**AGV that carries parcel carts from below**

**Who needs it, and why**
- A national postal operator is tendering for driverless vehicles for its sorting halls, where staff now push heavy carts.
- The vehicle drives under a parked cart, lifts it, carries it and sets it down.

**The carts**
- Up to 600 kg with cart. When carried, its centre of mass is up to 1.0 m above the floor and up to 50 mm off the cart's middle.
- Flat underside 300 mm above the floor. Castors at the four corners, 760 mm clear between them across and 900 mm along.
- When carried, the cart's castors clear the floor by at least 20 mm. Lifting takes under 4 s.

**Movement**
- 2 m/s empty and 1.5 m/s laden. Laden, it stops from full speed within 1.5 m.
- It turns on the spot inside a 1,100 mm circle. A carried cart can keep its heading meanwhile.
- It creeps laden over floor edges 3 mm high.
- It works an 8-hour shift on one charge and recharges unattended.

**Limits and surroundings**
- Own mass at most 180 kg, the limit of the workshops' lifting tables.
- Dry indoor halls with level concrete and paper dust.

**Safety**
- ISO 3691-4 for driverless trucks, and ISO 13854 for gaps that close.
- It stops for people in its way. Stop controls can be reached from both ends.

**Service**
- The operator's own workshops do the repairs.
- One technician changes the battery without a hoist, even when the old battery has failed.

**Making**
- 300 a year.
- The maker is a sheet-metal and machining shop with a small team of fitters. It has no tooling for large injection mouldings.

The designer's answer:

**What the cart fixes**

The underside at 300 mm sets the height. I take 270 mm lowered and 330 mm raised, so there is 30 mm of air on the way in and 30 mm of lift under the castors: a 60 mm stroke. The width is 686 mm, which leaves 37 mm on each side between the castors. Both ends are arcs of 490 mm radius about the centre, so the vehicle turns inside 980 mm. The castors' inner corners lie √(380² + 450²) = 589 mm from the cart's middle, so it can turn round under a parked cart and leave forwards.

**Grip that grows with the load**

Laden, it weighs (600 + 160) × 9.81 = 7,460 N. A stop at 1 m/s² needs 760 N, or about 2,530 N on the drive wheels at a friction of 0.3.

Sprung drive modules lose here. The empty vehicle weighs only 1,570 N, so springs that strong would lift it off its casters. Six wheels on a rigid frame lose too, as a hollow in the floor would unload the drive wheels.

Instead, a rocker on each side joins a drive wheel to a front caster, and two more casters stand on the chassis at the rear. The rockers swing on one 25 mm axle, 168 mm ahead of the wheels. With the casters trailing, the payload puts 5,886 × 350/518 = 3,980 N on that axle. Of this, 127/295, or 1,710 N, reaches the drive wheels. With the vehicle's own weight and a 250 N spring on each rocker's tail, I estimate 2,780 N. The stop then needs a friction of 0.27, or 0.30 with the load 50 mm back.

The price is that the chassis can pitch about the rocker axle. With the load 50 mm forward, its weight holds the tail down with 5,886 × 0.118 = 695 N m. A 1 m/s² stop lifts with 600 × 0.938 = 563 N m. The tail springs add 2 × 250 × 0.242 = 121 N m, which the vehicle's own weight outweighs. A polyurethane buffer 10 mm under each tail catches a harsher stop.

**Wheel drives**

Each wheel has a 750 W servo with a brake and a 15:1 planetary reducer, whose own bearings carry the wheel. The pair gives 2 × 32/0.1 = 640 N continuously and 1,600 N at peak. Pulling away at 1 m/s² takes 760 N plus about 150 N of rolling drag. Speed is 750/2.4/15 × 0.1 = 2.1 m/s.

A 3 mm edge asks 13.08/27 = 0.48 of the front casters' load. With the load 50 mm forward that is about 2,800 N, so 1,360 N. A 5 mm edge takes about the whole peak even with the load centred.

**Lifting 60 mm in a flat space**

Between the base plate and the lowered lift frame there is 188 mm. A scissor with 450 mm arms and its pivots 130 mm apart in height would need 6,400/0.30 = 21 kN of push. Its arms would also cross at mid-length, where the wheel motors and the floor and cart cameras stand.

Four bell cranks of 40 mm radius leave the middle free. They swing 49 degrees either side of level and push the frame up through links. The load, with about 50 kg of moving parts, is 6.4 kN, so the cranks need at most 6.4 × 40 = 256 N m. An 18:54 gear pair turns this into 85 N m on a reducer rated at 115. Two tie rods make the front shaft follow the rear one. At 30 mm/s the stroke takes 2 s plus ramps.

The worst link carries about 4 kN, or 17 MPa on its 20 × 12 mm section, and the bar's 3 mm offset adds 15 MPa of bending. Side loads go to four 20 mm guide rods.

The frame is 20 mm aluminium plate. It weighs about 7 kg, where steel would weigh 20.

**Turning under a cart that keeps its heading**

The top plate turns on a bought slewing ring with external teeth. A 1.2 × 1.0 m cart of 600 kg has an inertia of about 122 kg m². Reaching 60 degrees/s in one second takes 128 N m; the drive gives 120 continuously and 200 at peak. No cable crosses the joint, as the upward camera looks through a window in the plate.

**Made by laser, brake and one good clamping**

- The chassis is laser-cut S355: a 5 mm base and 8 mm webs that locate by tabs and are welded. Five pads are machined afterwards in one clamping, so that welding distortion touches neither the shafts' line nor the gears' 90 mm centres.
- Rockers are 12 mm S235, bored after welding.
- Cranks, links and tie rods are C45 plate, faced and bored. Cross shafts and gears are 42CrMo4.
- Wheel hubs are sand-cast iron with polyurethane tyres cast on.
- The shells are 4 mm ABS, vacuum-formed with 3 degrees of draft. Only the small hub cap is injection-moulded.
- Guards are rolled sheet. They keep 25 mm from parts that close on them.

**Power, sensing and wiring**

A 48 V, 30 Ah lithium iron phosphate battery fills the tail. Two copper plates behind it take 20 A from the dock. Two two-axis drives serve the four motors.

A safety scanner looks forward over the low front deck. Rubber safety edges wrap both ends, and stop buttons sit at opposite corners. Backwards, the vehicle only creeps onto its charger at 0.05 m/s. Braking takes 50²/2,000 = 1.25 mm of the edge's 7 mm stroke; whether the controls respond within the rest is to be tested.

The wheel leads run from the motors to ties on the chassis, level with the rocker axle, and flex only in that stretch. The turntable's leads hang in a free loop between a clamp on the lift and one on the floor.

**Building and opening it**

The welded chassis takes the rocker axle and the lift motor first, then the linkage as one bench-built unit, and then the rockers. The lift frame, turntable and guards follow, then most of the electronics and wiring, and last the wheels, top plate, battery and covers.

Nothing is wired to the shells, and their screws lie outside the top plate. For a battery change the lift goes up and the rear shell comes off. With the isolator off and no supply on the service socket, a prop goes in before the fascia and strap come off. Two steel bow handles from the workshop's kit are then screwed into the pack's top, one at each end, with 90 mm between their legs and 35 mm under the bar for the fingers. A sunk grip would need about 29 mm of depth, but the power plug lies only 20 mm under the pack's top. The 13.5 kg pack lifts by the handles and slides out rearward; they come off again before the strap goes on. If it has failed, a 48 V supply on the service socket raises the empty lift first.

The prop is a steel channel 135 mm long from the workshop's kit. It stands on the left rear bearing block, round the guide rod, and a magnet holds it to the rod, as the block is aluminium. The raised guide arm is 137 mm above the block, so the lift can sink only 2 mm. The top plate's rim lies about 70 mm behind the prop, and about 110 mm over the hand's inner side. The hand itself takes 100 mm, so a 220 mm handle keeps it outside the rim. The prop bears the empty lift's 50 kg, not a cart. Neither it nor the handles are drawn yet.

**Check against the brief**

- 600 kg at 1.0 m and 50 mm off centre: met by calculation for a 1 m/s² stop. The harsher stop when the brakes close is to be tested.
- Cart fit: met, with 270 mm lowered under 300, 686 mm wide between 760 and 30 mm of lift for the 20.
- Lifting under 4 s: met, at 2 s plus ramps.
- Speeds: met, as the drives reach 2.1 m/s against 2.
- Stop within 1.5 m: 1.5²/2 = 1.13 m plus response time; to be tested.
- Turning circle: met, at 980 mm of 1,100. Cart keeps its heading: met, at up to 60 degrees/s.
- 3 mm edges: to be tested. With the load 50 mm back, the rear casters carry 5,886 × 218/518 = 2,480 N of it and about 300 N of the vehicle. That asks a friction of (0.48 × 2,780 + 150)/2,530 = 0.59 of the drive wheels, which even a clean, dry floor may not give. So the halls' edges are marked on its map, and laden it takes them at 0.3 m/s, where its 760 × 0.3²/2 = 34 J exceeds the 7,460 × 0.003 = 22 J that lifts vehicle and cart by 3 mm.
- Eight hours: 1,440 Wh allows 180 W on average, but rolling laden at full speed alone takes 150 × 1.5 = 225 W. The operator must say how much of a shift that is, and the pack be sized to it. Unattended charging: to be tested with the dock.
- Mass: met, at 160 kg against 180; the added scanners, the bellows and any larger pack must stay within the other 20.
- Paper dust: the slewing ring is sealed, but the links' needle bearings and both gear pairs are not; to be tested.
- ISO 13854: the gaps are drawn to its 25 mm for fingers. Missed for a whole hand, which needs 100 mm: the gap between top plate and guard closes from 85 to 25 mm. A bellows under the plate's rim must keep hands out. It must stand still while the plate turns and come off for a battery change; its folded height has to be worked out. ISO 3691-4: to be tested.
- Stopping for people: missed behind a turning cart and in the shade of its front castors; elsewhere to be tested. Stop controls: one at each end, but a 1.2 m cart overhangs them by about 180 mm in front and 140 behind, and they sit 100 mm above the floor. Reaching them there isn't shown and may take further buttons.
- Battery change: the 13.5 kg pack needs no hoist. Lifted over the contacts, its front edge comes within about 9 mm of the raised top plate, too close for a hand. So the handles stand at its left and right ends, with their front legs about 7 mm behind the plate's rim and their middles 22 mm behind the pack's. Their room and taking it out are to be tested.
- 300 a year: no large injection moulds are needed, but the fitters' hours per vehicle have to be worked out.
- Repairs by the operator: most units unscrew, but the cranks and link pins are pressed in. The workshops must confirm that they have a press.

Weak spots, all still open:
- The raised load rests on the lift motor's brake, with no separate lock. So the cart comes off and the prop goes in before anyone reaches under the lift. The brake must hold 256/300 = 0.85 N m at the motor; its rating, and whether ISO 3691-4 asks for a lock, must be settled before release.
- The carried cart's front castors shade part of the scanner's view. A further safety scanner on each side must watch that shade, where a turning cart could strike someone; their places have to be worked out.
- There is no scanner at the rear, where a turning cart's corners could strike someone too. A safety scanner must also watch there, and the side ones must see behind the rear castors, which would shade it; its place has to be worked out.
- The rear casters are unsprung. How far a 3 mm edge under one of them unloads a drive wheel has to be worked out.

The added scanners and the bellows aren't yet in the model that follows. They hold up its release, and without them people could be hurt.

design.py (build123d, millimetres) builds the pieces and their assembly, and ends with product, the parts list, where each made piece names the folder of its shop programs. Its other words: bodies: what moves as one, the first standing still; joins: how the copies of a body hold; joints: a tree, each at 0 in the pose drawn; stops: copies that meet at the end of a range; loops: pins that close a linkage; couples: gears, screws, belts and cables; rolls: how it runs on the floor; springs: their two ends; order: each copy with the way it comes from, and how far; show: about six seconds of the product at work; along: threaded on before the wire is fixed; carries: the load of its use; yearly: how many are made in a year; spec: the ratings, loads, sizes and flows of such a product; drives: what moves each axis; tools: tool points with their payload; harnesses: wires and cables with their ends, holds and runs, cut to length. Part 1 of 5:

FILE: design.py
"""Under-ride AGV for 600 kg: two drive wheels on rockers, a four-crank lift and a turntable."""

from functools import cache
from math import acos, asin, cos, degrees, hypot, pi, radians, sin, sqrt, tan

from build123d import *


SIDES = (1, -1)  # left, right
ENDS = (1, -1)  # front, rear
UP, DOWN, LEFT, RIGHT, FRONT, BACK = (0, 0, 1), (0, 0, -1), (0, 1, 0), (0, -1, 0), (1, 0, 0), (-1, 0, 0)
ON_BASE, HANGING = (Align.CENTER, Align.CENTER, Align.MIN), (Align.CENTER, Align.CENTER, Align.MAX)
CLEARANCE = {3: 3.4, 4: 4.5, 5: 5.5, 6: 6.6, 8: 9}  # ISO 273 holes
PITCH = {3: 0.5, 4: 0.7, 5: 0.8, 6: 1, 8: 1.25}
COUNTERBORE = {5: 9.5, 6: 11, 8: 15}  # for ISO 4762 heads
SINK = {3: 6.8, 4: 9, 5: 11.2, 6: 13.5, 8: 18}  # for ISO 10642 heads
CLINCH_HOLE = {3: 4.2, 4: 5.4, 5: 6.4}
LEAD_IN, SLIDING, PRESS = 0.5, 0.04, 0.04
EDGE_BREAK, BRUSHED_EDGE = 0.5, 0.2  # on cut edges that a hand meets: milled on plate, brushed on sheet
DOWEL, DOWEL_TIGHT, DOWEL_DEPTH = 6, 5.97, 10
END_THREAD, EDGE_THREAD, SMALL_THREAD = (18, 22), (14, 18), (8, 11)  # blind holes: thread, drill
FINGER_ROOM, SHUT_GAP = 25, 4  # ISO 13854: what closes stays 25 apart, or never opens more than 4

# Outline over the bumpers: both ends are arcs about the centre
END_R, HALF_WIDTH, CORNER_R = 490, 343, 100
CORNER_Y = HALF_WIDTH - CORNER_R
CORNER_X = sqrt((END_R - CORNER_R) ** 2 - CORNER_Y**2)
END_ANGLE = degrees(asin(CORNER_Y / (END_R - CORNER_R)))

# Shells
SHELL_INSET, SHELL_Z, SHELL_WALL, DRAFT, SHOULDER_R = 13, 31, 4, 3, 14
DECK_Z = {1: 175, -1: 215}
SEAM_X, SEAM_GAP = 38, 3
ARCH_R, FENDER_R, FENDER_BLEND = 110, 121, 25
WINDOW_Y = {1: 282, -1: 262}  # half widths of the fascia windows
WINDOW_LOW, WINDOW_TOP = {1: 29, -1: 57}, 150  # the front fascia runs down behind the bumper rail
WINDOW_CUT = (40, 28)  # their upper corners, across and down
TRIM_R = 5
OPENING = [(144, 250), (100, 272)]  # corners of the lift's opening beside the guide rods
SHELL_HOLE, SCANNER_HOLE = 6, 62
FLANK_SCREW, FLANK_HOLE, FLANK_TOP = (-138, 65), 5, 71  # x and z of the screw over the end of the rear bumper
LENS_X = {1: (296, 384), -1: (268, 356)}
LENS_DROP = (16, 40)  # below the deck
LENS_SLANT = 11
DECK_T, DECK_INNER, DECK_INSET, DECK_ENDS, DECK_SCANNER_WAY = 5, 315, 36, (168, 290), 66  # the plate under the front deck
DECK_UNDER = DECK_Z[1] - SHELL_WALL - DECK_T

# Fascias; places on them are degrees from their middle
FASCIA_R, FASCIA_T, FASCIA_GAP = 470, 3, 2
BUTTON_HOLE, BUTTON_Z = 22.3, 100  # IEC 60947-5-1 panel hole
BUTTON_ANGLE, SERVICE_ANGLE = {1: 31.5, -1: 20}, 29
FASCIA_POSTS = {1: (-26.5, 0, 26.5), -1: (-24,)}
FASCIA_SCREW_Z = (76, 134)
REST_ANGLE, REST_SCREW_Z = {1: 35.5, -1: 14.5}, 108  # the screw beside each button
DEPTH_ANGLE, DEPTH_Z, DEPTH_WINDOW = 22, 105, (24, 50)
ISOLATOR_ANGLE, ISOLATOR_Z, ISOLATOR_KNOB, ISOLATOR_HOLE = 23, 118, 32, 38

# Bumpers
BUMPER_X = 123
EDGE_Z, EDGE_H, EDGE_DEPTH, EDGE_STROKE, EDGE_PLAY = 36, 14, 10, 7, 0.5
RAIL_Z, RAIL_FLANGE = (22, 58), 13
RAIL_SCREW_X, RAIL_SCREW_ANGLES, RAIL_SCREW_INSET = (175, 270), (-32, -15, 15, 32), 19
EDGE_LEAD_ANGLE, EDGE_LEAD_HOLE, EDGE_LEAD_NOTCH = -11, 8, 16

# Drive wheels
WHEEL_D, WHEEL_W, TRACK, RIM_D, RIM_BORE = 200, 50, 600, 166, 150
AXLE_Z = WHEEL_D / 2
FLANGE_Y, FLANGE_PILOT, FLANGE_PCD = 288, 63, 50  # ISO 9409-1-50-7-M6
RIM_IN, RIM_OUT = TRACK / 2 - WHEEL_W / 2 - FLANGE_Y, TRACK / 2 + WHEEL_W / 2 - FLANGE_Y
HUB_WEB, HUB_BORE, HUB_HOLE, HUB_HOLE_PCD = 9, 146, 24, 100
HUB_PILOT, HUB_COLLAR, HUB_FILLET, CAP_GROOVE = 4, 38, 3, (1, 3)
HUB_RECESS = FLANGE_PILOT + 0.03  # its play on the flange takes up the scatter of the dowel's place
HUB_DOWEL_SEAT, HUB_KNOCK_OUT = (5.985, 6), 4  # a light press, as iron bears little hoop stress; the seat's shoulder keeps the dowel captive
CAP_DEPTH, CAP_WALL, CAP_CROWN, CAP_BEAD, CAP_BEAD_Z = 12, 2.2, 6, 0.6, 2
CAP_R, CAP_DRAFT = RIM_BORE / 2 - 0.1, 0.25
CAP_FINGERS, CAP_FINGER, CAP_SLIT, CAP_NOTCH = 4, (8, 9, 1.4), 2, (7, 3)  # a finger's width, length and thickness
CAP_ROOT = CAP_R - CAP_DRAFT * CAP_FINGER[1] / CAP_DEPTH
CAP_SHUT_OFF = 4  # the lean of slits and notch, where the mould's halves shut on each other
CAP_GATE_R, CAP_GATE_RIB = 70.5, 2
REDUCER_PILOT, REDUCER_PCD, WHEEL_REDUCER = 90, 109, 63

# Chassis
BASE_INSET, BASE_Z, BASE_T = 12, 25, 5
FLOOR_Z = BASE_Z + BASE_T
WHEEL_NOTCHES = ((84, 268), (48, 246))  # for tyre and reducer: half length, inner edge
WEB_Y, WEB_T, WEB_TOP, WEB_REST, WEB_LOW = 194, 8, 176, 170, 164
WEB_OUT = WEB_Y + WEB_T / 2
DATUM_T = 4  # pads under the bearing blocks and the motor bracket, faced on the welded chassis
DATUM_Y = WEB_OUT + DATUM_T
BULKHEAD_X = {1: 196, -1: -250}  # inner faces
BULKHEAD_TOP = {1: 82, -1: WEB_LOW}
RIB_Y, RIB_END = 134, 430
PROP_X, PROP_W, PROP_TAB = (310, 420), 20, 10  # the nose ribs' props under the deck plate
CROSS_RIB_X, CROSS_RIB_T, CROSS_RIB_H = -153, 12, 22
TAB, TAB_PLAY = 30, 0.2
WEB_TABS, BULKHEAD_TABS, RIB_TABS = (-200, -70, 70, 150), (-160, 0, 160), (240, 390)
CODE_HOLE, EDGE_CLIPS = 70, (26, 50)

# Casters and rockers
CASTER_X, CASTER_Y, CASTER_H = {1: 315, -1: -330}, 207, 82
CASTER_WHEEL, CASTER_TRAIL, CASTER_BOLTS, CASTER_WELL = 60, 20, (56, 72), 134  # the wheels sweep 113 across
SEAT_T, SEAT_SPAN, SEAT_END, SEAT_RADII = 8, 143, -370, (12, 12)
ROCKER_Y, ROCKER_T, ROCKER_R, ROCKER_TOP, ROCKER_SWING = 258, 12, 63, 100, 2.5
SHELF = (80, 159)  # length, inner edge
SHELF_WING, SHELF_WING_TIP, SHELF_CORNER = 40, 6, 12  # the wing runs back along the rocker at 45 degrees
PIVOT_X, PIVOT_Z, PIVOT_D = 168, 62, 25
BOSS_D, BOSS_BORE, BOSS_LENGTH, BUSH_FLANGE = 38, 28, 75, 1.5
END_FLOAT = 0.25  # at each side of a boss or bearing
BOSS_Y = WEB_OUT + BUSH_FLANGE + END_FLOAT
PIVOT_END = BOSS_Y + BOSS_LENGTH + BUSH_FLANGE + END_FLOAT
BUFFER_REACH = 58
SPRING_X, SPRING_Y = -74, 242
SPRING_WIRE, SPRING_D, SPRING_COILS, SPRING_FREE, SPRING_FITTED = 3.2, 24, 8, 72, 55  # 15 N/mm, 250 N as fitted
PITCH_BUFFER, PITCH_GAP = (10.5, 25, 16), 10
SPRING_SEAT, SPRING_SEAT_HOLE, SPRING_RECESS = (36, 48, 10), 14, (25, 2)
SPRING_SEAT_Z = FLOOR_Z + PITCH_BUFFER[2] + PITCH_GAP
SPRING_Z = SPRING_SEAT_Z + SPRING_SEAT[2] - SPRING_RECESS[1]
SPRING_POST_D, SPRING_GUIDE, SPRING_HEAD, SPRING_THREAD, TOMMY_HOLE = 10, (16, 36), (25, 8), (22, 26), 4
ROCKER_TAIL = (46, 78)  # its lower and upper edge
KEEPER, KEEPER_SCREWS, KEEPER_FLAT = (48, 22), 30, 8.5
END_CAP, END_CAP_WAY = (32, 8), 34

# Lift linkage
STROKE, OVERRUN = 60, 2  # the upper stop lies beyond the working stroke
SHAFT_X, SHAFT_Z, SHAFT_D, CRANK_BORE, CRANK_TIGHT = 122, 120, 36, 32, 0.03  # cranks H7/r6
CRANK_TAPER, CRANK_KEY_LEAD = 2, 14  # the seat's run-in; how far the keys reach beyond the seat
BEARING, PINION_BEARING = (25, 52, 15), (20, 47, 14)  # 6205, 6204
BEARING_SEAT = BEARING[2] + 2 * END_FLOAT
CRANK_R, TIE_R, CRANK_HUB, CRANK_Y, CRANK_T, KEY_ANGLE = 40, 55, 28, 145, 20, 225
CRANK_ANGLE = degrees(asin(STROKE / 2 / CRANK_R))
LINK_LENGTH, LINK_T, EYE_R = 106, 12, 19
PIN_D, NEEDLE_D, RING_T, PIN_HEAD = 20, 26, 5, (28, 3)  # HK2012 needle cups
NEEDLE_SEAT, PIN_RACE, PIN_EYE = NEEDLE_D - 0.02, PIN_D - 0.005, PIN_D - 0.03  # N6, h5, R7
PIN_GRIP = LINK_T + RING_T + CRANK_T + 0.4
PIN_LENGTH, CLIP_GROOVE, THRUST_RING = PIN_GRIP + 3.6, (19, 1.3), (20.2, 32)  # DIN 471 groove
LUG_Y, LUG_OFFSET, LUG_W, LUG_SCREWS = CRANK_Y - 2 * RING_T - LINK_T - 0.4, 32, 52, 36
MODULE, BACKLASH = 2.5, 0.15
LIFT_TEETH, GEAR_Y, GEAR_FACE, GEAR_HUB, GEAR_HOLES = (18, 54), 96, 25, (58, 45), (22, 88)
LIFT_MESH_ANGLE, GEAR_SCREW_Z = 202, 36
LIFT_REDUCER, LIFT_SHAFT = 95, (4, 59, 24)  # its length; collar, end and key of its shaft
LIFT_PINION = (27, 34, 40, 20)  # face, hub, length, bore
HOUSING_D, HOUSING_BORE, HOUSING_SPIGOT, PINION_SHIM = 84, 53, 3, (20.1, 28, 2)
MOUNT_Y, MOUNT_T, MOUNT_SUNK, LIFT_PILOT, LIFT_PCD = 53, 15, 6.5, 60, 70
HOUSING_PILOT = LIFT_PILOT - 0.02
MOUNT_FEET, MOUNT_DOWELS, MOUNT_BACK, MOUNT_END, MOUNT_TOP = (-234, -176), (-219, -191), 120, -162, 134
MOUNT_FOOT, MOUNT_ROWS, MOUNT_SHIM, MOUNT_PAD = (54, 9), 37, (8.4, 20, 2), (82, 62)
MOUNT_START, MOUNT_Z = BULKHEAD_X[-1] + MOUNT_SHIM[2], FLOOR_Z + DATUM_T
KEYS = {16: (5, 5, 3, 2.3), 20: (6, 6, 3.5, 2.8), 32: (10, 8, 5, 3.3), 36: (10, 8, 5, 3.3)}  # DIN 6885 by shaft: width, height, depth in shaft and hub
KEY_LENGTH = {16: 28, 20: 36, 32: 40, 36: 40}

# Lift frame, guides and guard
ROD_Y, ROD_D = 238, 20
GUARD_R, GUARD_T, GUARD_LOW = 255, 1.5, 165
GUARD_SCREWS, GUARD_FOOT = ((26, 164), (78, 170)), (56, 157)  # x and z
GUARD_STEP = (146, 173)  # beyond it the lower edge rises over the tie rods
VENT_D, VENT_PITCH, VENT_COUNT, VENT_Z = 6, 3, 21, (196, 209, 222)
FRAME_Z, FRAME_T, FRAME_R, FRAME_Y = 278, 20, 250, 187
FRAME_MID, FRAME_TOP = FRAME_Z + FRAME_T / 2, FRAME_Z + FRAME_T
ARM_W, ARM_T, ARM_STEP, ARM_ROOT, ARM_SCREW_Y, ARM_SUNK = 36, 18, 3, 139, (150, 176), 9
ROD_SOCKET = (ROD_D, 3)
SKIRT_X, SKIRT_TONGUE, SKIRT_RELIEF, SKIRT_LAP, SKIRT_SCREW_X = 68, (76, 166), 190, 10, 152
CHEEK_T, CHEEK_SCREW_X = 8, (-54, -18, 18, 54)
FILLER_X, FILLER_H, FILLER_BEVEL, FILLER_SCREW_X = (70, 167), 18, 7, (92, 150)
FRAME_OPENING, RING_SEAT, FRAME_SUNK = 224, 3, 12
BLOCK_W, BLOCK_DEPTH, BLOCK_Z, BLOCK_SCREWS = 78, 53, (86, 164), (60, 56)
BLOCK_FLANGE, BLOCK_BOSS, BEARING_RELIEF = 23, 42, (44, 16.5)
BLOCK_DOWELS = ((31, 15), (-31, 15))  # tight in the chassis, a slip fit in the block
BUSH_D, BUSH_LENGTH, GUIDE_Z = 23, 25, 108
ROD_Z = GUIDE_Z - OVERRUN
INFILL_Y, INFILL_W, INFILL_FOOT, INFILL_SCREW = 241.5, 57, (97, 111), (15.5, 11)  # its screw from the guide rod
PAD_X, PAD = 34, (64, WEB_T, 2)
LIMIT_X, LIMIT_Z, SWITCH_GAP = 70, 157, 1.5

# Turntable
RING_Z = FRAME_TOP - RING_SEAT
RING_BORE, RING_RACE, RING_H, RING_PCD = 230, 274, 24, (250, 298)
RING_PILOT = RING_RACE + 0.1
TURN_TEETH, TURN_FACE, TURN_MESH_ANGLE = (22, 132), 19, -20
TURN_PINION = (16, 30, 34, 16)  # face, hub, length, bore
TURN_PINION_RECESS, TURN_PINION_WAY = (24, 3.5), 40
TURN_PILOT, TURN_PCD, TURN_SHAFT, TURN_DROP, TURN_REDUCER = (52, 4), 62, (4, 34, 19), 82, 38
TOP_D, TOP_T, TOP_HOLE, MAT_T, MAT_D = 640, 8, 80, 3, (340, 630)
TOP_SLOT = 8  # length of the second dowel's slot
EYE_BOLT_PCD = 200  # four M8 threads for the DIN 580 eye bolts that the robot is hoisted by
TOP_Z = RING_Z + RING_H
SKIRT_TOP, GUARD_TOP = TOP_Z - SHUT_GAP, TOP_Z - STROKE - FINGER_ROOM
GUARD_SLOT, SLOT_Z = ARM_W + 2 * FINGER_ROOM + 2, FRAME_TOP + ARM_STEP - STROKE - FINGER_ROOM
HOME_R, HOME_ANGLE, HOME_MARK = 236, 23, 22
PANE_D, PANE_T, PANE_PCD = 114, 3, 96

# Brackets and electrics
BRACKET_T = 2
POST_W, POST_FOOT, POST_HEAD = 40, 25, 25
POST_AT = {1: ((190, 287, 1), (320, 287, 1)), -1: ((-140, 282, -1), (-310, 287, 1))}  # x, y and the way of the foot; every head lies beyond the top plate
POST_TOP = {1: DECK_UNDER, -1: DECK_Z[-1] - SHELL_WALL}
POST_SCREWS, POST_SCREW_OFFSET = 22, 15
LAMP_BOARD, LAMP_HOLES, LAMP_DROP = (68, 24), 24, 29
PANEL_W, PANEL_TOP, PANEL_FOOT, PANEL_SCREWS, PANEL_SCREW_OFFSET = 28, 143, 22, 14, 15
PANEL_R, PANEL_T = FASCIA_R - FASCIA_T - 0.2, 4
REST_TOP = 116
ISOLATOR_BODY, ISOLATOR_DEPTH, ISOLATOR_SCREWS, ISOLATOR_PLATE = 48, 55, 36, 50
FASCIA_SPACER = (4.3, 9, 0.8)  # between the flat isolator bracket and the curved fascia
ISOLATOR_R = FASCIA_R - FASCIA_T - FASCIA_SPACER[2]
CLAMP_X, CLAMP_Y, CLAMP_DROP, CLAMP_BRACKET = 217, 20, 54, 74  # the face that carries the turntable's cable clamp; its screw and its end under the frame
CLAMP_LOOP, CLAMP_TAB, CLAMP_REACH = (10, 14, 12), 1.6, 13
SENSE_FUSE_AT, SENSE_FUSE, SENSE_FUSE_FOOT = (-443, -75), (30, 12, 22), 12
DEPTH_R, DEPTH_PORT_Z = 441, 115
SCANNER_X, SCANNER_Z, SCANNER_BOLTS = 392, 112, 44
SCANNER_STAND = (84, 56, 22)  # span, width, foot
BRIDGE, BRIDGE_Z, CODE_BOLTS = (100, 56, 22), 135, 56
TRAY_X, TRAY_SIZE, TRAY_Z, TRAY_T, TRAY_POSTS = 301, (120, 252), 42, 3, (100, 236)
BOARD_T, BOARD_LIFT, BOARD_HOLE = 1.6, 7, {3: 3.2, 4: 4.3}
CONTROL_Y, CONTROL_BOARD, CONTROL_HOLES = -52, (114, 120), (104, 110)
COMPUTER_Y, COMPUTER_H, COMPUTER_BOLTS, SMA = 62, 42, (104, 60), 6.35
SPEAKER_AT, SPEAKER_BOLTS, EARTH_AT = (402, 100), 54, (-400, 170)
BUTTON_DEPTH, SWITCH_LENGTH, TIE_MOUNT_H = 26, 45, 4.5
POWER_AT, POWER_BOARD, POWER_POSTS = (-291, -CASTER_Y), (68, 142), (52, 96)
POWER_LEAD_X, POWER_LEAD_HOLE, FUSE_AT, FUSE_PEG = -8, 4.4, ((7.5, -30), (7.5, -12)), 2.4
CONTACTOR_X, CONTACTOR, CONTACTOR_BOLTS, CONTACTOR_STUDS, STUD_LENGTH = -348, (40, 52), 50, 18, 10
RESISTOR_X, RESISTOR, RESISTOR_BOLTS = -279, (28, 72, 16), 84
SAFETY_AT, SAFETY_BOX, SAFETY_FOOT, SAFETY_BOLTS = (255, -290), (86, 32, 100), 12, 66
SPACER_H = 12
DRIVE_X, DRIVE_Y, DRIVE_BOX, DRIVE_BOLTS, DRIVE_FOOT = -204, 272, (84, 112, 44), 72, 8
DRIVE_TONGUE, WHEEL_CABLE = (12, 2, 48), 10.5  # the tongue that the wheel motor's cable is tied to
WHEEL_TIE, WHEEL_TIE_ANGLE = (CROSS_RIB_X + 3, 168), 7  # its tie on the cross rib, level with the rockers' axle
BATTERY_X, BATTERY = -342, (160, 260, 168)
STRAP_X, STRAP_W, STRAP_FOOT = -348, 44, 29
BATTERY_PAD, BATTERY_PAD_Y = (40, 40, 5), 105
BATTERY_HANDLES = (100, 220, -22)  # threads for two loose handles, behind the rim of the raised top plate: along, across, middle
STRAP_Z = FLOOR_Z + BATTERY[2] + 0.7 * BATTERY_PAD[2]
CONTACT_X, CONTACT_BLOCK, CONTACT_Y, CONTACT_Z = -426, (34, 130, 98), 30, 94
STUD_CHANNEL, STUD_COVER_T, STUD_COVER_SCREWS = (44, 19), 3, (112, 56)
CONTACT_PLATE, CONTACT_SUNK, CONTACT_SCREWS, CONTACT_FEET = (40, 48, 5), 3, 26, 90
CONTACT_POCKET = (CONTACT_PLATE[0] + 0.6, CONTACT_PLATE[1] + 0.6, 5.3)


def polar(radius, angle):
    return radius * cos(radians(angle)), radius * sin(radians(angle))


def circle_of(diameter, count, first=0):
    return [polar(diameter / 2, first + 360 * k / count) for k in range(count)]


def corners(dx, dy, x=0, y=0):
    return [(x + a * dx / 2, y + b * dy / 2) for a in (1, -1) for b in (1, -1)]


def at(point, z_dir=UP, x_dir=None):
    return Plane(point, x_dir=x_dir, z_dir=z_dir).location


def upright(x, y, z, angle=0):
    """Stands a piece that is drawn in x and z upright, turned by angle from +x toward +z."""
    return Pos(x, y, z) * Rot(90, 0, 0) * Rot(0, 0, angle)


def centre_distance(teeth):
    return MODULE * sum(teeth) / 2


CRANK_PIN = polar(CRANK_R, CRANK_ANGLE)  # x and z from its shaft
TIE_PIN = polar(TIE_R, CRANK_ANGLE + 90)
LINK_ANGLE = degrees(acos((LUG_OFFSET - CRANK_PIN[0]) / LINK_LENGTH))
LUG_Z = SHAFT_Z + CRANK_PIN[1] + polar(LINK_LENGTH, LINK_ANGLE)[1]
LIFT_MOTOR_X = -SHAFT_X + polar(centre_distance(LIFT_TEETH), LIFT_MESH_ANGLE)[0]
LIFT_MOTOR_Z = SHAFT_Z + polar(centre_distance(LIFT_TEETH), LIFT_MESH_ANGLE)[1]
TURN_MOTOR = polar(centre_distance(TURN_TEETH), TURN_MESH_ANGLE)
HOME = polar(HOME_R, HOME_ANGLE)
RODS = corners(2 * SHAFT_X, 2 * ROD_Y)
SPRINGS = [(SPRING_X, side * SPRING_Y) for side in SIDES]
LUGS = corners(2 * SHAFT_X, 2 * LUG_Y - CRANK_T, LUG_OFFSET)
BLOCK_MID = sum(BLOCK_Z) / 2
SEAT_TOP = CASTER_H + SEAT_T
POWER_HOLES = corners(*POWER_POSTS)
POWER_LEADS = [(POWER_LEAD_X, side * CONTACTOR_STUDS / 2) for side in SIDES]
STRAP_SCREW_Y = BATTERY[1] / 2 + STRAP_FOOT - 2


# ---------------------------------------------------------------- covers


def plan(inset):
    """The robot's outline, so far inside the bumpers."""
    with BuildSketch() as outline:
        Circle(END_R - inset)
        Rectangle(2 * END_R, 2 * (HALF_WIDTH - inset), mode=Mode.INTERSECT)
        fillet([v for v in outline.vertices() if abs(v.Y) > 1], CORNER_R - inset)
    return outline.sketch


@cache
def hull(end, depth=0, beyond=0, below=0):
    """The solid form of the front or rear shell, so deep under its skin, so far beyond the seam and below the rim."""
    deck = DECK_Z[end] - depth
    with BuildPart() as form:
        with BuildSketch(Plane.XY.offset(SHELL_Z - below)):
            add(plan(SHELL_INSET + depth - below * tan(radians(DRAFT))))
        extrude(amount=(AXLE_Z + FENDER_R if end > 0 else deck) - SHELL_Z + below, taper=DRAFT)
        if end > 0:
            with BuildSketch(Plane.XZ) as side_view:
                Rectangle(2 * END_R, deck, align=(Align.CENTER, Align.MIN))
                with Locations((0, AXLE_Z)):
                    Circle(FENDER_R - depth)
                fillet([v for v in side_view.vertices() if 0 < v.X < FENDER_R and v.Y > AXLE_Z], FENDER_BLEND + depth)
            extrude(amount=HALF_WIDTH, both=True, mode=Mode.INTERSECT)
        seam = SEAM_X + end * (SEAM_GAP / 2 - beyond)
        split(bisect_by=Plane.YZ.offset(seam), keep=Keep.TOP if end > 0 else Keep.BOTTOM)
        shoulder = [e for e in form.edges() if e.bounding_box().min.Z > deck - 1 and abs(e.center().X - seam) > 1]
        fillet(shoulder, SHOULDER_R - depth)
    return form.part


def lift_opening():
    with BuildSketch() as opening:
        Circle(GUARD_R + 4)
        Rectangle(2 * END_R, 2 * (WEB_OUT + 5), mode=Mode.INTERSECT)
        half = OPENING + [(-x, y) for x, y in reversed(OPENING)]
        Polygon(*half, *[(-x, -y) for x, y in half], align=None)
        fillet([v for v in opening.vertices() if abs(v.Y) > 1], TRIM_R)
    return opening.sketch


def window_outline(end, gap=0):
    """Corners (y, z) of a fascia's window."""
    y, low, high = WINDOW_Y[end] - gap, WINDOW_LOW[end] + gap, WINDOW_TOP - gap
    half = [(y, low), (y, high - WINDOW_CUT[1]), (y - WINDOW_CUT[0], high)]
    return half + [(-a, b) for a, b in reversed(half)]


def fascia_window(end):
    """In y and z. It runs down behind the bumper rail and is open below, so that the shell lifts off a wired fascia."""
    with BuildSketch() as window:
        Polygon((WINDOW_Y[end], 0), *window_outline(end)[1:-1], (-WINDOW_Y[end], 0), align=None)
        fillet(window.vertices(), TRIM_R)
    return window.sketch


def lens_outline(end, grow=0):
    """A lamp's window, in x and z."""
    (near, far), top, bottom = LENS_X[end], DECK_Z[end] - LENS_DROP[0], DECK_Z[end] - LENS_DROP[1]
    points = [(near + LENS_SLANT, bottom), (far - LENS_SLANT, bottom), (far, top), (near, top)]
    with BuildSketch() as outline:
        Polygon(*[(end * x, z) for x, z in points][::end], align=None)
        fillet(outline.vertices(), TRIM_R)
        if grow:
            offset(amount=grow)
    return outline.sketch


def wheel_arch():
    with BuildSketch() as arch:
        with Locations((0, AXLE_Z)):
            Circle(ARCH_R)
    return arch.sketch


def flank_y(z):
    """Half the width over the shells at a height."""
    return HALF_WIDTH - SHELL_INSET - (z - SHELL_Z) * tan(radians(DRAFT))


def shell_screws(end):
    return [(x, side * (y - way * POST_SCREW_OFFSET)) for x, y, way in POST_AT[end] for side in SIDES]


def shell(end):
    with BuildPart() as cover:
        add(hull(end))
        add(hull(end, SHELL_WALL), mode=Mode.SUBTRACT)
        with BuildSketch(Plane.XY.offset(WINDOW_TOP)):
            add(lift_opening())
            with Locations(*shell_screws(end)):
                Circle(SHELL_HOLE / 2)
            with Locations((SCANNER_X, 0)):
                Circle(SCANNER_HOLE / 2)
        extrude(amount=100, mode=Mode.SUBTRACT)
        with BuildSketch(Plane.XZ):
            add([wheel_arch(), lens_outline(end)])
            with Locations(FLANK_SCREW):
                Circle(FLANK_HOLE / 2)
        extrude(amount=HALF_WIDTH, both=True, mode=Mode.SUBTRACT)
        with BuildSketch(Plane.YZ.offset(end * CORNER_X)):
            add(fascia_window(end))
        extrude(amount=end * END_R, mode=Mode.SUBTRACT)
    return cover.part


def make_front_shell():
    return shell(1)


def make_rear_shell():
    return shell(-1)


def make_deck_plate():
    """Bears a foot on the front deck. It lies on the nose ribs' props and the front posts, and the shell's screws clamp it."""
    with BuildPart() as plate:
        with BuildSketch() as outline:
            add(plan(DECK_INSET))
            with Locations((DECK_ENDS[0], 0)):
                Rectangle(END_R, 2 * DECK_ENDS[1], align=(Align.MIN, Align.CENTER), mode=Mode.INTERSECT)
            Circle(DECK_INNER, mode=Mode.SUBTRACT)
            fillet([v for v in outline.vertices() if v.X < DECK_ENDS[0] + 1 or abs(v.Y) > DECK_ENDS[1] - 1], TRIM_R)
            with Locations((SCANNER_X, 0)):
                RectangleRounded(DECK_SCANNER_WAY, DECK_SCANNER_WAY, 12, mode=Mode.SUBTRACT)
            with Locations(*[(PROP_X[0], side * RIB_Y) for side in SIDES]):
                Rectangle(PROP_TAB + 2, BASE_T + 2, mode=Mode.SUBTRACT)
            with Locations(*shell_screws(1)):
                Circle(SHELL_HOLE / 2 + 1, mode=Mode.SUBTRACT)
        extrude(amount=DECK_T)
    return plate.part


def lens(end, side):
    """A milky lens, flush with the shell, with a flange that is glued behind it."""
    with BuildPart() as flange:
        extrude(Plane.XZ * lens_outline(end, 3), amount=HALF_WIDTH, dir=(0, side, 0))
        add(hull(end, SHELL_WALL), mode=Mode.INTERSECT)
    with BuildPart() as glass:
        extrude(Plane.XZ * lens_outline(end, -0.3), amount=HALF_WIDTH, dir=(0, side, 0))
        add(hull(end), mode=Mode.INTERSECT)
        add(flange.part)
        add(hull(end, SHELL_WALL + 2), mode=Mode.SUBTRACT)
    return glass.part


def make_front_left_lens():
    return lens(1, 1)


def make_front_right_lens():
    return lens(1, -1)


def make_rear_left_lens():
    return lens(-1, 1)


def make_rear_right_lens():
    return lens(-1, -1)


def radial(angle, z, radius=0):
    """A plane that looks outward from the robot's upright axis."""
    return Plane((*polar(radius, angle), z), x_dir=(*polar(1, angle + 90), 0), z_dir=(*polar(1, angle), 0))


def fascia(end):
    """A black panel bent about the robot's centre; its middle lies on +x."""
    (edge, low), (_, knee), (cut, high) = window_outline(end, FASCIA_GAP)[:3]
    wide, narrow = degrees(asin(edge / FASCIA_R)), degrees(asin(cut / FASCIA_R))
    half_cut = FASCIA_R * sin(radians(wide - narrow) / 2)
    with BuildPart() as panel:
        with BuildSketch(Plane.XZ.rotated((0, 0, -wide))):
            with Locations((FASCIA_R, low)):
                Rectangle(FASCIA_T, high - low, align=(Align.MAX, Align.MIN))
        revolve(axis=Axis.Z, revolution_arc=2 * wide)
        for side in SIDES:
            with BuildSketch(radial(side * (wide + narrow) / 2, (knee + high) / 2)):
                Polygon(*[(2 * side * half_cut, knee - high), (2 * side * half_cut, high - knee), (-2 * side * half_cut, high - knee)][::side], align=None)
            extrude(amount=END_R, mode=Mode.SUBTRACT)
        with BuildSketch(*[radial(angle, z, DEPTH_R) for angle in FASCIA_POSTS[end] for z in FASCIA_SCREW_Z],
                         *[radial(side * REST_ANGLE[end], REST_SCREW_Z, DEPTH_R) for side in SIDES]):
            Circle(CLEARANCE[4] / 2)
        if end > 0:
            with BuildSketch(*[radial(side * DEPTH_ANGLE, DEPTH_Z, DEPTH_R) for side in SIDES]):
                RectangleRounded(*DEPTH_WINDOW, 6)
            with BuildSketch(*[radial(side * BUTTON_ANGLE[end], BUTTON_Z, DEPTH_R) for side in SIDES]):
                Circle(BUTTON_HOLE / 2)
            with BuildSketch(radial(EDGE_LEAD_ANGLE, EDGE_Z, DEPTH_R)):
                RectangleRounded(EDGE_LEAD_NOTCH, EDGE_LEAD_NOTCH, 2)
        else:
            with BuildSketch(radial(0, CONTACT_Z, DEPTH_R)):
                RectangleRounded(2 * CONTACT_Y + CONTACT_PLATE[0] + 8, CONTACT_PLATE[1] + 6, 5)
            with BuildSketch(*[radial(angle, BUTTON_Z, DEPTH_R) for angle in (-BUTTON_ANGLE[end], -SERVICE_ANGLE, SERVICE_ANGLE)]):
                Circle(BUTTON_HOLE / 2)
            with BuildSketch(radial(ISOLATOR_ANGLE, ISOLATOR_Z, DEPTH_R)):
                Circle(ISOLATOR_HOLE / 2)
                with Locations((0, FASCIA_SCREW_Z[0] - ISOLATOR_Z)):
                    Circle(CLEARANCE[4] / 2)
        extrude(amount=40, mode=Mode.SUBTRACT)
    return panel.part


def make_front_fascia():
    return fascia(1)


def make_rear_fascia():
    return fascia(-1)


def bumper_path():
    """The base plate's edge, from the right wheel round the nose to the left."""
    y, r = HALF_WIDTH - BASE_INSET, CORNER_R - BASE_INSET
    with BuildLine() as path:
        run = Line((BUMPER_X, -y), (CORNER_X, -y))
        for radius, angle in ((r, 90 - END_ANGLE), (END_R - BASE_INSET, 2 * END_ANGLE), (r, 90 - END_ANGLE)):
            run = JernArc(run @ 1, run % 1, radius, angle)
        Line(run @ 1, (BUMPER_X, y))
    return path.wire()


BUMPER_END = Plane((BUMPER_X, BASE_INSET - HALF_WIDTH, 0), x_dir=(0, -1, 0), z_dir=(-1, 0, 0))
GROOVE = (BASE_INSET - EDGE_DEPTH, EDGE_Z - EDGE_H / 2 - EDGE_PLAY, EDGE_Z + EDGE_H / 2 + EDGE_PLAY)
LIP = BASE_INSET - EDGE_STROKE
RAIL_SECTION = [(-RAIL_FLANGE, RAIL_Z[0]), (LIP - 2, RAIL_Z[0]), (LIP, GROOVE[1] - 2), (LIP, GROOVE[1]), GROOVE[:2], GROOVE[::2], (LIP, GROOVE[2]),
                (LIP, GROOVE[2] + 2), (1.5, RAIL_Z[1]), (0, RAIL_Z[1]), (0, BASE_Z), (-RAIL_FLANGE, BASE_Z)]  # outward from the base's edge, up
RAIL_SCREWS = [(x, side * (HALF_WIDTH - RAIL_SCREW_INSET)) for x in RAIL_SCREW_X for side in SIDES] + [polar(END_R - RAIL_SCREW_INSET, a) for a in RAIL_SCREW_ANGLES]


def make_bumper_rail():
    with BuildPart() as rail:
        with BuildSketch(BUMPER_END):
            Polygon(*RAIL_SECTION, align=None)
        sweep(path=bumper_path())
        with Locations(*[(x, y, BASE_Z) for x, y in RAIL_SCREWS]):
            Hole(CLEARANCE[4] / 2, 5)
        with Locations(radial(EDGE_LEAD_ANGLE, EDGE_Z, END_R)):
            Hole(EDGE_LEAD_HOLE / 2, 20)
    return rail.part


def make_safety_edge():
    with BuildPart() as edge:
        with BuildSketch(BUMPER_END) as section:
            with Locations((GROOVE[0], EDGE_Z)):
                Rectangle(EDGE_DEPTH, EDGE_H, align=(Align.MIN, Align.CENTER))
            fillet(section.vertices().group_by(Axis.X)[-1], 4)
        sweep(path=bumper_path())
    return edge.part


def folded(points, thickness, radii=None):
    """The section of a bent strip: its middle line runs through points. Inner bend radii are one thickness unless given."""
    radii = radii or [thickness] * (len(points) - 2)
    with BuildSketch() as section:
        with BuildLine():
            FilletPolyline(*points, radius=[r + thickness / 2 for r in radii])
        trace(line_width=thickness)
    return section.sketch


def rolled_line(radius, side, start, angle):
    """Middle line and inner radii of a guard half: a flat side, a bend, the rolled end, a bend, a flat side."""
    r, y, half = radius + GUARD_T / 2, side + GUARD_T / 2, radians(angle)
    knee = (r - y * sin(half)) / cos(half)
    return [(start, -y), (knee, -y), (r / cos(half), 0), (knee, y), (start, y)], [3, radius, 3]


GUARD_LINE, SKIRT_LINE = rolled_line(GUARD_R, WEB_OUT, 0.5, 48), rolled_line(FRAME_R, FRAME_Y, SKIRT_X, 43)
SKIRT_BOLTS = [((FRAME_R, 0), FRONT)] + [((SKIRT_SCREW_X, side * FRAME_Y), (0, side, 0)) for side in SIDES]  # on the frame's edge, outward


def side_notches(near, far, radius):
    """Plan of the notches in a guard half that reach from x = near on its flat sides to x = far on its rolled end."""
    angle = degrees(acos(far / radius))
    with BuildSketch() as notches:
        Polygon((near, radius - 100), polar(radius - 10, angle), polar(radius + 10, angle), (near, radius), align=None)
        mirror(about=Plane.XZ)
    return notches.sketch


def make_lift_skirt():
    # Rides on the frame inside the guard and keeps fingers from the gears; its tongues shut the guard's slots
    points, radii = SKIRT_LINE
    with BuildPart() as skirt:
        with BuildSketch(Plane.XY.offset(SLOT_Z - SKIRT_LAP)):
            add(folded(points, GUARD_T, radii))
        extrude(amount=SKIRT_TOP - SLOT_Z + SKIRT_LAP, dir=UP)
        with Locations(*[at((x, y, FRAME_MID), out) * Pos(0, 0, 5) for (x, y), out in SKIRT_BOLTS]):
            Hole(CLEARANCE[5] / 2, 10)
        with BuildSketch(Plane.XZ):
            with Locations((SHAFT_X, FRAME_TOP)):
                Rectangle(ARM_W + 3, ARM_T, align=(Align.CENTER, Align.MIN))
            with Locations((SKIRT_TONGUE[0], GUARD_TOP - SKIRT_LAP)):
                Rectangle(FRAME_R, STROKE, align=Align.MAX)  # over the limit switch
            with Locations((SKIRT_TONGUE[1], GUARD_TOP - SKIRT_LAP / 2)):
                Rectangle(FRAME_R, STROKE, align=(Align.MIN, Align.MAX))
        extrude(amount=HALF_WIDTH, both=True, mode=Mode.SUBTRACT)
        with BuildSketch(Plane.XY.offset(GUARD_TOP + 1)):
            add(side_notches(SKIRT_TONGUE[1], SKIRT_RELIEF, FRAME_R))  # over the tie rod's eye
        extrude(amount=STROKE, dir=DOWN, mode=Mode.SUBTRACT)
    return skirt.part


FILLER_Z, FILLER_HOLES = SLOT_Z - FILLER_H / 2, [(x, 0) for x in FILLER_SCREW_X]


def make_slot_filler():
    """Lines a guard slot's floor and inner side, to 1.5 from the skirt. Drawn in x and z; turned over, it serves the other side."""
    with BuildPart() as filler:
        with BuildSketch():
            with Locations((FILLER_X[0], 0)):
                Rectangle(FILLER_X[1] - FILLER_X[0], FILLER_H, align=(Align.MIN, Align.CENTER))
                RectangleRounded(SHAFT_X - GUARD_SLOT / 2 - FILLER_X[0], 2 * (GUARD_TOP - FILLER_Z), 1, align=(Align.MIN, Align.CENTER))
        extrude(amount=CHEEK_T)
        chamfer(filler.edges().filter_by(Axis.Y).group_by(Axis.X)[-1].sort_by(Axis.Z)[0], FILLER_BEVEL)
        with Locations(*FILLER_HOLES):
            Hole(2)
    return filler.part


def guard_as_bent():
    points, radii = GUARD_LINE
    with BuildPart() as guard:
        with BuildSketch(Plane.XY.offset(GUARD_FOOT[1])):
            add(folded(points, GUARD_T, radii))
        extrude(amount=GUARD_TOP - GUARD_FOOT[1], dir=UP)
        with BuildSketch(Plane.XY.offset(SLOT_Z)):
            add(side_notches(SHAFT_X - GUARD_SLOT / 2, SHAFT_X + GUARD_SLOT / 2, GUARD_R))
        extrude(amount=STROKE, dir=UP, mode=Mode.SUBTRACT)
        with BuildSketch(Plane.XZ):
            with Locations(GUARD_STEP):
                RectangleRounded(GUARD_R, STROKE, 3, align=(Align.MIN, Align.MAX))
            with Locations((GUARD_FOOT[0], GUARD_LOW)):
                RectangleRounded(GUARD_R, STROKE, 3, align=(Align.MIN, Align.MAX))
            with Locations(*GUARD_SCREWS):
                Circle(CLEARANCE[5] / 2)
            with Locations(*[(x, FILLER_Z) for x in FILLER_SCREW_X]):
                Circle(CLEARANCE[4] / 2)
        extrude(amount=HALF_WIDTH, both=True, mode=Mode.SUBTRACT)
        with Locations(*[radial((k - VENT_COUNT // 2) * VENT_PITCH, z, GUARD_R + 5) for k in range(VENT_COUNT) for z in VENT_Z]):
            Hole(VENT_D / 2, 10)
    return guard.part


def make_lift_guard():
    """The edges that a hand meets are brushed: its top, its slots and the vents' outer rims."""
    with BuildPart() as guard:
        add(guard_as_bent())
        top, floors = (guard.edges().filter_by_position(Axis.Z, z - 0.01, z + 0.01) for z in (GUARD_TOP, SLOT_Z))
        sides = guard.edges().filter_by(Axis.Z).group_by(Axis.Z)[-1]
        vents = [e for e in guard.edges().filter_by(GeomType.BSPLINE) if hypot((e @ 0).X, (e @ 0).Y) > GUARD_R + GUARD_T / 2]
        chamfer([*top, *sides, *vents, *(e for e in floors if e.length > 2 * GUARD_T)], BRUSHED_EDGE)
    return guard.part


# ---------------------------------------------------------------- wheels: z is outward from the reducer's flange


def make_wheel_hub():
    rim, bore, seat, pilot, step = RIM_D / 2, HUB_BORE / 2, RIM_BORE / 2, HUB_RECESS / 2, RIM_OUT - CAP_DEPTH
    nose, groove, lip = -HUB_PILOT, seat + CAP_GROOVE[0], step + CAP_GROOVE[1]
    with BuildPart() as hub:
        with BuildSketch(Plane.XZ) as section:
            Polygon((0, 0), (pilot, 0), (pilot, nose + LEAD_IN), (pilot + LEAD_IN, nose), (HUB_COLLAR, nose), (HUB_COLLAR - nose, 0),
                    (bore, 0), (bore, RIM_IN), (rim, RIM_IN), (rim, RIM_OUT),
                    (groove, RIM_OUT), (seat, RIM_OUT - 2), (seat, lip), (groove, lip), (groove, step), (bore, step), (bore, HUB_WEB), (0, HUB_WEB), align=None)
            fillet([v for v in section.vertices() if abs(v.X - bore) < 0.01 and -1 < v.Y < HUB_WEB + 1], HUB_FILLET)
        revolve(axis=Axis.Z)
        with Locations(*circle_of(FLANGE_PCD, 8)[1:]):
            Hole(CLEARANCE[6] / 2)
        with Locations(at((FLANGE_PCD / 2, 0, 0), DOWN)):
            CounterBoreHole(HUB_KNOCK_OUT / 2, HUB_DOWEL_SEAT[0] / 2, HUB_DOWEL_SEAT[1])
        with Locations(at((FLANGE_PCD / 2, 0, HUB_DOWEL_SEAT[1]), DOWN)):
            CounterSinkHole(HUB_KNOCK_OUT / 2, DOWEL / 2 - 0.1, counter_sink_angle=118)  # the drill's point
        with Locations(*circle_of(HUB_HOLE_PCD, 6)):
            Hole(HUB_HOLE / 2)
    return hub.part


def make_tyre():
    with BuildPart() as tyre:
        with BuildSketch(Plane.XZ) as section:
            with Locations((RIM_D / 2, RIM_IN)):
                Rectangle((WHEEL_D - RIM_D) / 2, WHEEL_W, align=Align.MIN)
            fillet(section.vertices().group_by(Axis.X)[-1], 6)
        revolve(axis=Axis.Z)
    return tyre.part


def cap_form(depth=0):
    """The hub cap as a solid, so deep under its skin; its skirt ends on z = 0."""
    r, top = CAP_R - depth, CAP_DEPTH - depth
    with BuildPart() as form:
        with BuildSketch(Plane.XZ) as section:
            with BuildLine():
                skirt = Polyline((0, top + CAP_CROWN), (0, 0), (r, 0), (r - CAP_DRAFT, top))
                TangentArc(skirt @ 0, skirt @ 1, tangent=(1, 0))
            make_face()
            fillet(section.vertices().sort_by(Axis.Y)[-2], 3.2 - depth)
        revolve(axis=Axis.Z)
    return form.part


def pry_notch():
    """The way for a screwdriver's blade under the cap's rim."""
    with BuildPart() as notch:
        with BuildSketch():
            with Locations((0, CAP_R)):
                RectangleRounded(CAP_NOTCH[0], 2 * CAP_NOTCH[1], 0.6)
        extrude(amount=CAP_DEPTH + CAP_CROWN, taper=-CAP_SHUT_OFF)
    return notch.part


def finger_wedges(width, lean):
    """A wedge through the cap's skirt at each finger, so wide at its wider end."""
    with BuildPart() as wedges:
        with BuildSketch(*[radial(360 * (k + 0.5) / CAP_FINGERS, 0, CAP_R - 2 * CAP_WALL) for k in range(CAP_FINGERS)]):
            Trapezoid(width, CAP_FINGER[1], 90 + lean, align=(Align.CENTER, Align.MIN))
        extrude(amount=3 * CAP_WALL)
    return wedges.part


def finger_outlines():
    return finger_wedges(CAP_FINGER[0], CAP_SHUT_OFF)


def finger_windows():
    return finger_wedges(CAP_FINGER[0] + 2 * CAP_SLIT, -CAP_SHUT_OFF)


def make_hub_cap():
    """Four thin fingers in its skirt snap into the hub's groove. A rib inside the skirt takes the gate, whose vestige so stands free in the hub's hollow."""
    _, long, thick = CAP_FINGER
    with BuildPart() as catches:
        with BuildSketch(Plane.XZ):
            Polygon((CAP_R - thick + 0.2, 0), (CAP_R, 0), (CAP_R + CAP_BEAD, CAP_BEAD_Z), (CAP_R, CAP_BEAD_Z + 1), (CAP_ROOT, long), (CAP_ROOT - thick, long), align=None)
        revolve(axis=Axis.Z)
        add(finger_outlines(), mode=Mode.INTERSECT)
    with BuildPart() as cap:
        add(cap_form())
        add([cap_form(CAP_WALL), pry_notch(), finger_windows()], mode=Mode.SUBTRACT)
        with BuildSketch():
            SlotCenterPoint((0, -(CAP_GATE_R + CAP_R - CAP_WALL) / 2), (0, -CAP_GATE_R), CAP_GATE_RIB)
        extrude(amount=CAP_DEPTH - 0.7 * CAP_WALL, taper=-0.5)
        add(catches.part)
    return cap.part


# ---------------------------------------------------------------- turntable top


def make_top_plate():
    """A reamed hole on one dowel locates it; a slot on the other clocks it, and takes up the scatter of their distance."""
    locating, clocking = circle_of(RING_PCD[1], 2)
    with BuildPart() as plate:
        with BuildSketch():
            Circle(TOP_D / 2)
            Circle(TOP_HOLE / 2, mode=Mode.SUBTRACT)
            with Locations(HOME):
                Circle(HOME_MARK / 2, mode=Mode.SUBTRACT)
            with Locations(locating):
                Circle(DOWEL / 2 + 0.01, mode=Mode.SUBTRACT)
            with Locations(clocking):
                SlotOverall(TOP_SLOT, DOWEL + 0.02, mode=Mode.SUBTRACT)
        extrude(amount=TOP_T)
        chamfer(plate.edges().filter_by(Plane.XY), EDGE_BREAK)
        with Locations(*[(x, y, TOP_T) for x, y in circle_of(RING_PCD[1], 8, 22.5)]):
            CounterSinkHole(CLEARANCE[8] / 2, SINK[8] / 2, counter_sink_angle=90)
        for size, places in ((4, circle_of(PANE_PCD, 4)), (8, circle_of(EYE_BOLT_PCD, 4, 45))):
            with Locations(*[(x, y, TOP_T) for x, y in places]):
                CounterSinkHole(size / 2, size / 2 + EDGE_BREAK, counter_sink_angle=90)
    return plate.part


def make_camera_pane():
    with BuildPart() as pane:
        Cylinder(PANE_D / 2, PANE_T, align=ON_BASE)
        with Locations(*circle_of(PANE_PCD, 4)):
            Hole(CLEARANCE[4] / 2)
    return pane.part

def tube(bore, outside, length):
    with BuildPart() as ring:
        with BuildSketch():
            Circle(outside / 2)
            Circle(bore / 2, mode=Mode.SUBTRACT)
        extrude(amount=length)
    return ring.part


def make_top_mat():
    return tube(*MAT_D, MAT_T)


# ---------------------------------------------------------------- chassis


def on_bracket(angle, radius):
    """The two foot screws of a panel bracket whose face stands at that radius."""
    x, y = polar(radius - PANEL_SCREW_OFFSET, angle)
    return [(x + dx, y + dy) for dx, dy in circle_of(PANEL_SCREWS, 2, angle + 90)]


def hat_feet(hat):
    """Screws in the feet of a hat-shaped stand: along its span, across it."""
    return corners(hat[0] + hat[2] + 4, hat[1] - 20)


POSTS = [(x, side * y, side * way) for end in ENDS for x, y, way in POST_AT[end] for side in SIDES]
PANELS = [(a + 90 * (1 - end), PANEL_R) for end in ENDS for a in FASCIA_POSTS[end]] + [(side * DEPTH_ANGLE, DEPTH_R) for side in SIDES]
RESTS = [(90 * (1 - end) + side * REST_ANGLE[end], PANEL_R) for end in ENDS for side in SIDES]
POST_FEET = [(x + k * POST_SCREWS / 2, y + way * POST_SCREW_OFFSET) for x, y, way in POSTS for k in (1, -1)]
ISOLATOR_POST = (180 + ISOLATOR_ANGLE, ISOLATOR_R)
FLANK_Y = flank_y(FLANK_TOP + 1) - SHELL_WALL
FLANK_FEET = corners(PANEL_SCREWS, 2 * (FLANK_Y - PANEL_SCREW_OFFSET), FLANK_SCREW[0])
PANEL_FEET = [p for panel in (*PANELS, *RESTS, ISOLATOR_POST) for p in on_bracket(*panel)]
SCANNER_FEET = [(SCANNER_X + b, a) for a, b in hat_feet(SCANNER_STAND)]
SPEAKER_FEET = [(SPEAKER_AT[0] + k * SPEAKER_BOLTS / 2, SPEAKER_AT[1]) for k in (1, -1)]
TRAY_FEET = corners(*TRAY_POSTS, TRAY_X)
DRIVE_FEET = corners(DRIVE_BOLTS, 2 * (DRIVE_Y - DRIVE_FOOT), DRIVE_X)
SAFETY_HOLES = [(k * SAFETY_BOLTS / 2, -(SAFETY_BOX[1] + SAFETY_FOOT) / 2) for k in (1, -1)]
SAFETY_FEET = [(SAFETY_AT[0] + x, SAFETY_AT[1] + y) for x, y in SAFETY_HOLES]
RAIL_FEET = [(end * x, end * y) for end in ENDS for x, y in RAIL_SCREWS]
CLAMP_BOLT, FUSE_BOLT = (CLAMP_X + CLAMP_LOOP[1] / 2 - CLAMP_REACH, CLAMP_Y), (SENSE_FUSE_AT[0], SENSE_FUSE_AT[1] - SENSE_FUSE_FOOT)
BASE_TAPS = (POST_FEET + PANEL_FEET + FLANK_FEET + SCANNER_FEET + SPEAKER_FEET + hat_feet(BRIDGE) + TRAY_FEET + DRIVE_FEET + SAFETY_FEET + RAIL_FEET
             + [EARTH_AT, CLAMP_BOLT, FUSE_BOLT])  # M4
MOUNT_MID = MOUNT_Y + MOUNT_T / 2
MOUNT_BOLTS, MOUNT_PINS = [(x, MOUNT_MID + row) for row in (0, MOUNT_ROWS) for x in MOUNT_FEET], [(x, MOUNT_MID) for x in MOUNT_DOWELS]
CONTACT_BOLTS = [(CONTACT_X - CONTACT_BLOCK[0] / 2, side * CONTACT_FEET / 2) for side in SIDES]
CASTERS = [(CASTER_X[end], side * CASTER_Y) for end in ENDS for side in SIDES]


def make_base_plate():
    with BuildPart() as plate:
        with BuildSketch():
            add(plan(BASE_INSET))
            with Locations((0, HALF_WIDTH), (0, -HALF_WIDTH)):
                for half, inner in WHEEL_NOTCHES:
                    RectangleRounded(2 * half, 2 * (HALF_WIDTH - inner), 10, mode=Mode.SUBTRACT)
            Circle(CODE_HOLE / 2, mode=Mode.SUBTRACT)
            with Locations(*CASTERS):
                Circle(CASTER_WELL / 2, mode=Mode.SUBTRACT)
            with Locations(*RODS):
                Circle(END_CAP_WAY / 2, mode=Mode.SUBTRACT)
            with Locations(*[(x, side * WEB_Y) for x in WEB_TABS for side in SIDES]):
                Rectangle(TAB + TAB_PLAY, WEB_T + TAB_PLAY, mode=Mode.SUBTRACT)
            with Locations(*[(x, side * RIB_Y) for x in RIB_TABS for side in SIDES]):
                Rectangle(TAB + TAB_PLAY, BASE_T + TAB_PLAY, mode=Mode.SUBTRACT)
            with Locations(*[(BULKHEAD_X[end] + end * BASE_T / 2, y) for y in BULKHEAD_TABS for end in ENDS]):
                Rectangle(BASE_T + TAB_PLAY, TAB + TAB_PLAY, mode=Mode.SUBTRACT)
            with Locations(*[(CROSS_RIB_X, y) for y in BULKHEAD_TABS]):
                Rectangle(CROSS_RIB_T + TAB_PLAY, TAB + TAB_PLAY, mode=Mode.SUBTRACT)
        extrude(amount=BASE_T)
        chamfer(plate.edges().filter_by(Plane.XY), EDGE_BREAK)
        with Locations(*BASE_TAPS):
            Hole(2)
        with Locations(*MOUNT_BOLTS):
            Hole(CLEARANCE[8] / 2)
        with Locations(*MOUNT_PINS):
            Hole(DOWEL / 2 + 0.01)
        with Locations(*CONTACT_BOLTS, *SPRINGS):
            Hole(CLEARANCE[6] / 2)
    return plate.part


def tabs(places):
    """Tabs under an upright plate, which stand in the base plate's slots."""
    with BuildSketch() as row:
        with Locations(*[(x, FLOOR_Z) for x in places]):
            Rectangle(TAB, BASE_T - 1, align=(Align.CENTER, Align.MAX))
    return row.sketch


KEEPER_Z = PIVOT_Z + KEEPER_FLAT + KEEPER[1] / 2
KEEPER_BOLTS = [(PIVOT_X + k * KEEPER_SCREWS / 2, KEEPER_Z) for k in (1, -1)]
WEB_TAPS = {8: [p for end in ENDS for p in corners(*BLOCK_SCREWS, end * SHAFT_X, BLOCK_MID)], 6: KEEPER_BOLTS,
            5: [(end * x, z) for end in ENDS for x, z in GUARD_SCREWS]}
WEB_DOWELS = [(end * SHAFT_X + x, BLOCK_MID + z) for end in ENDS for x, z in BLOCK_DOWELS]
LIMITS = [(end * LIMIT_X, LIMIT_Z) for end in ENDS]
SHAFT_WAY = CRANK_BORE + 10  # room to bring the gear into mesh
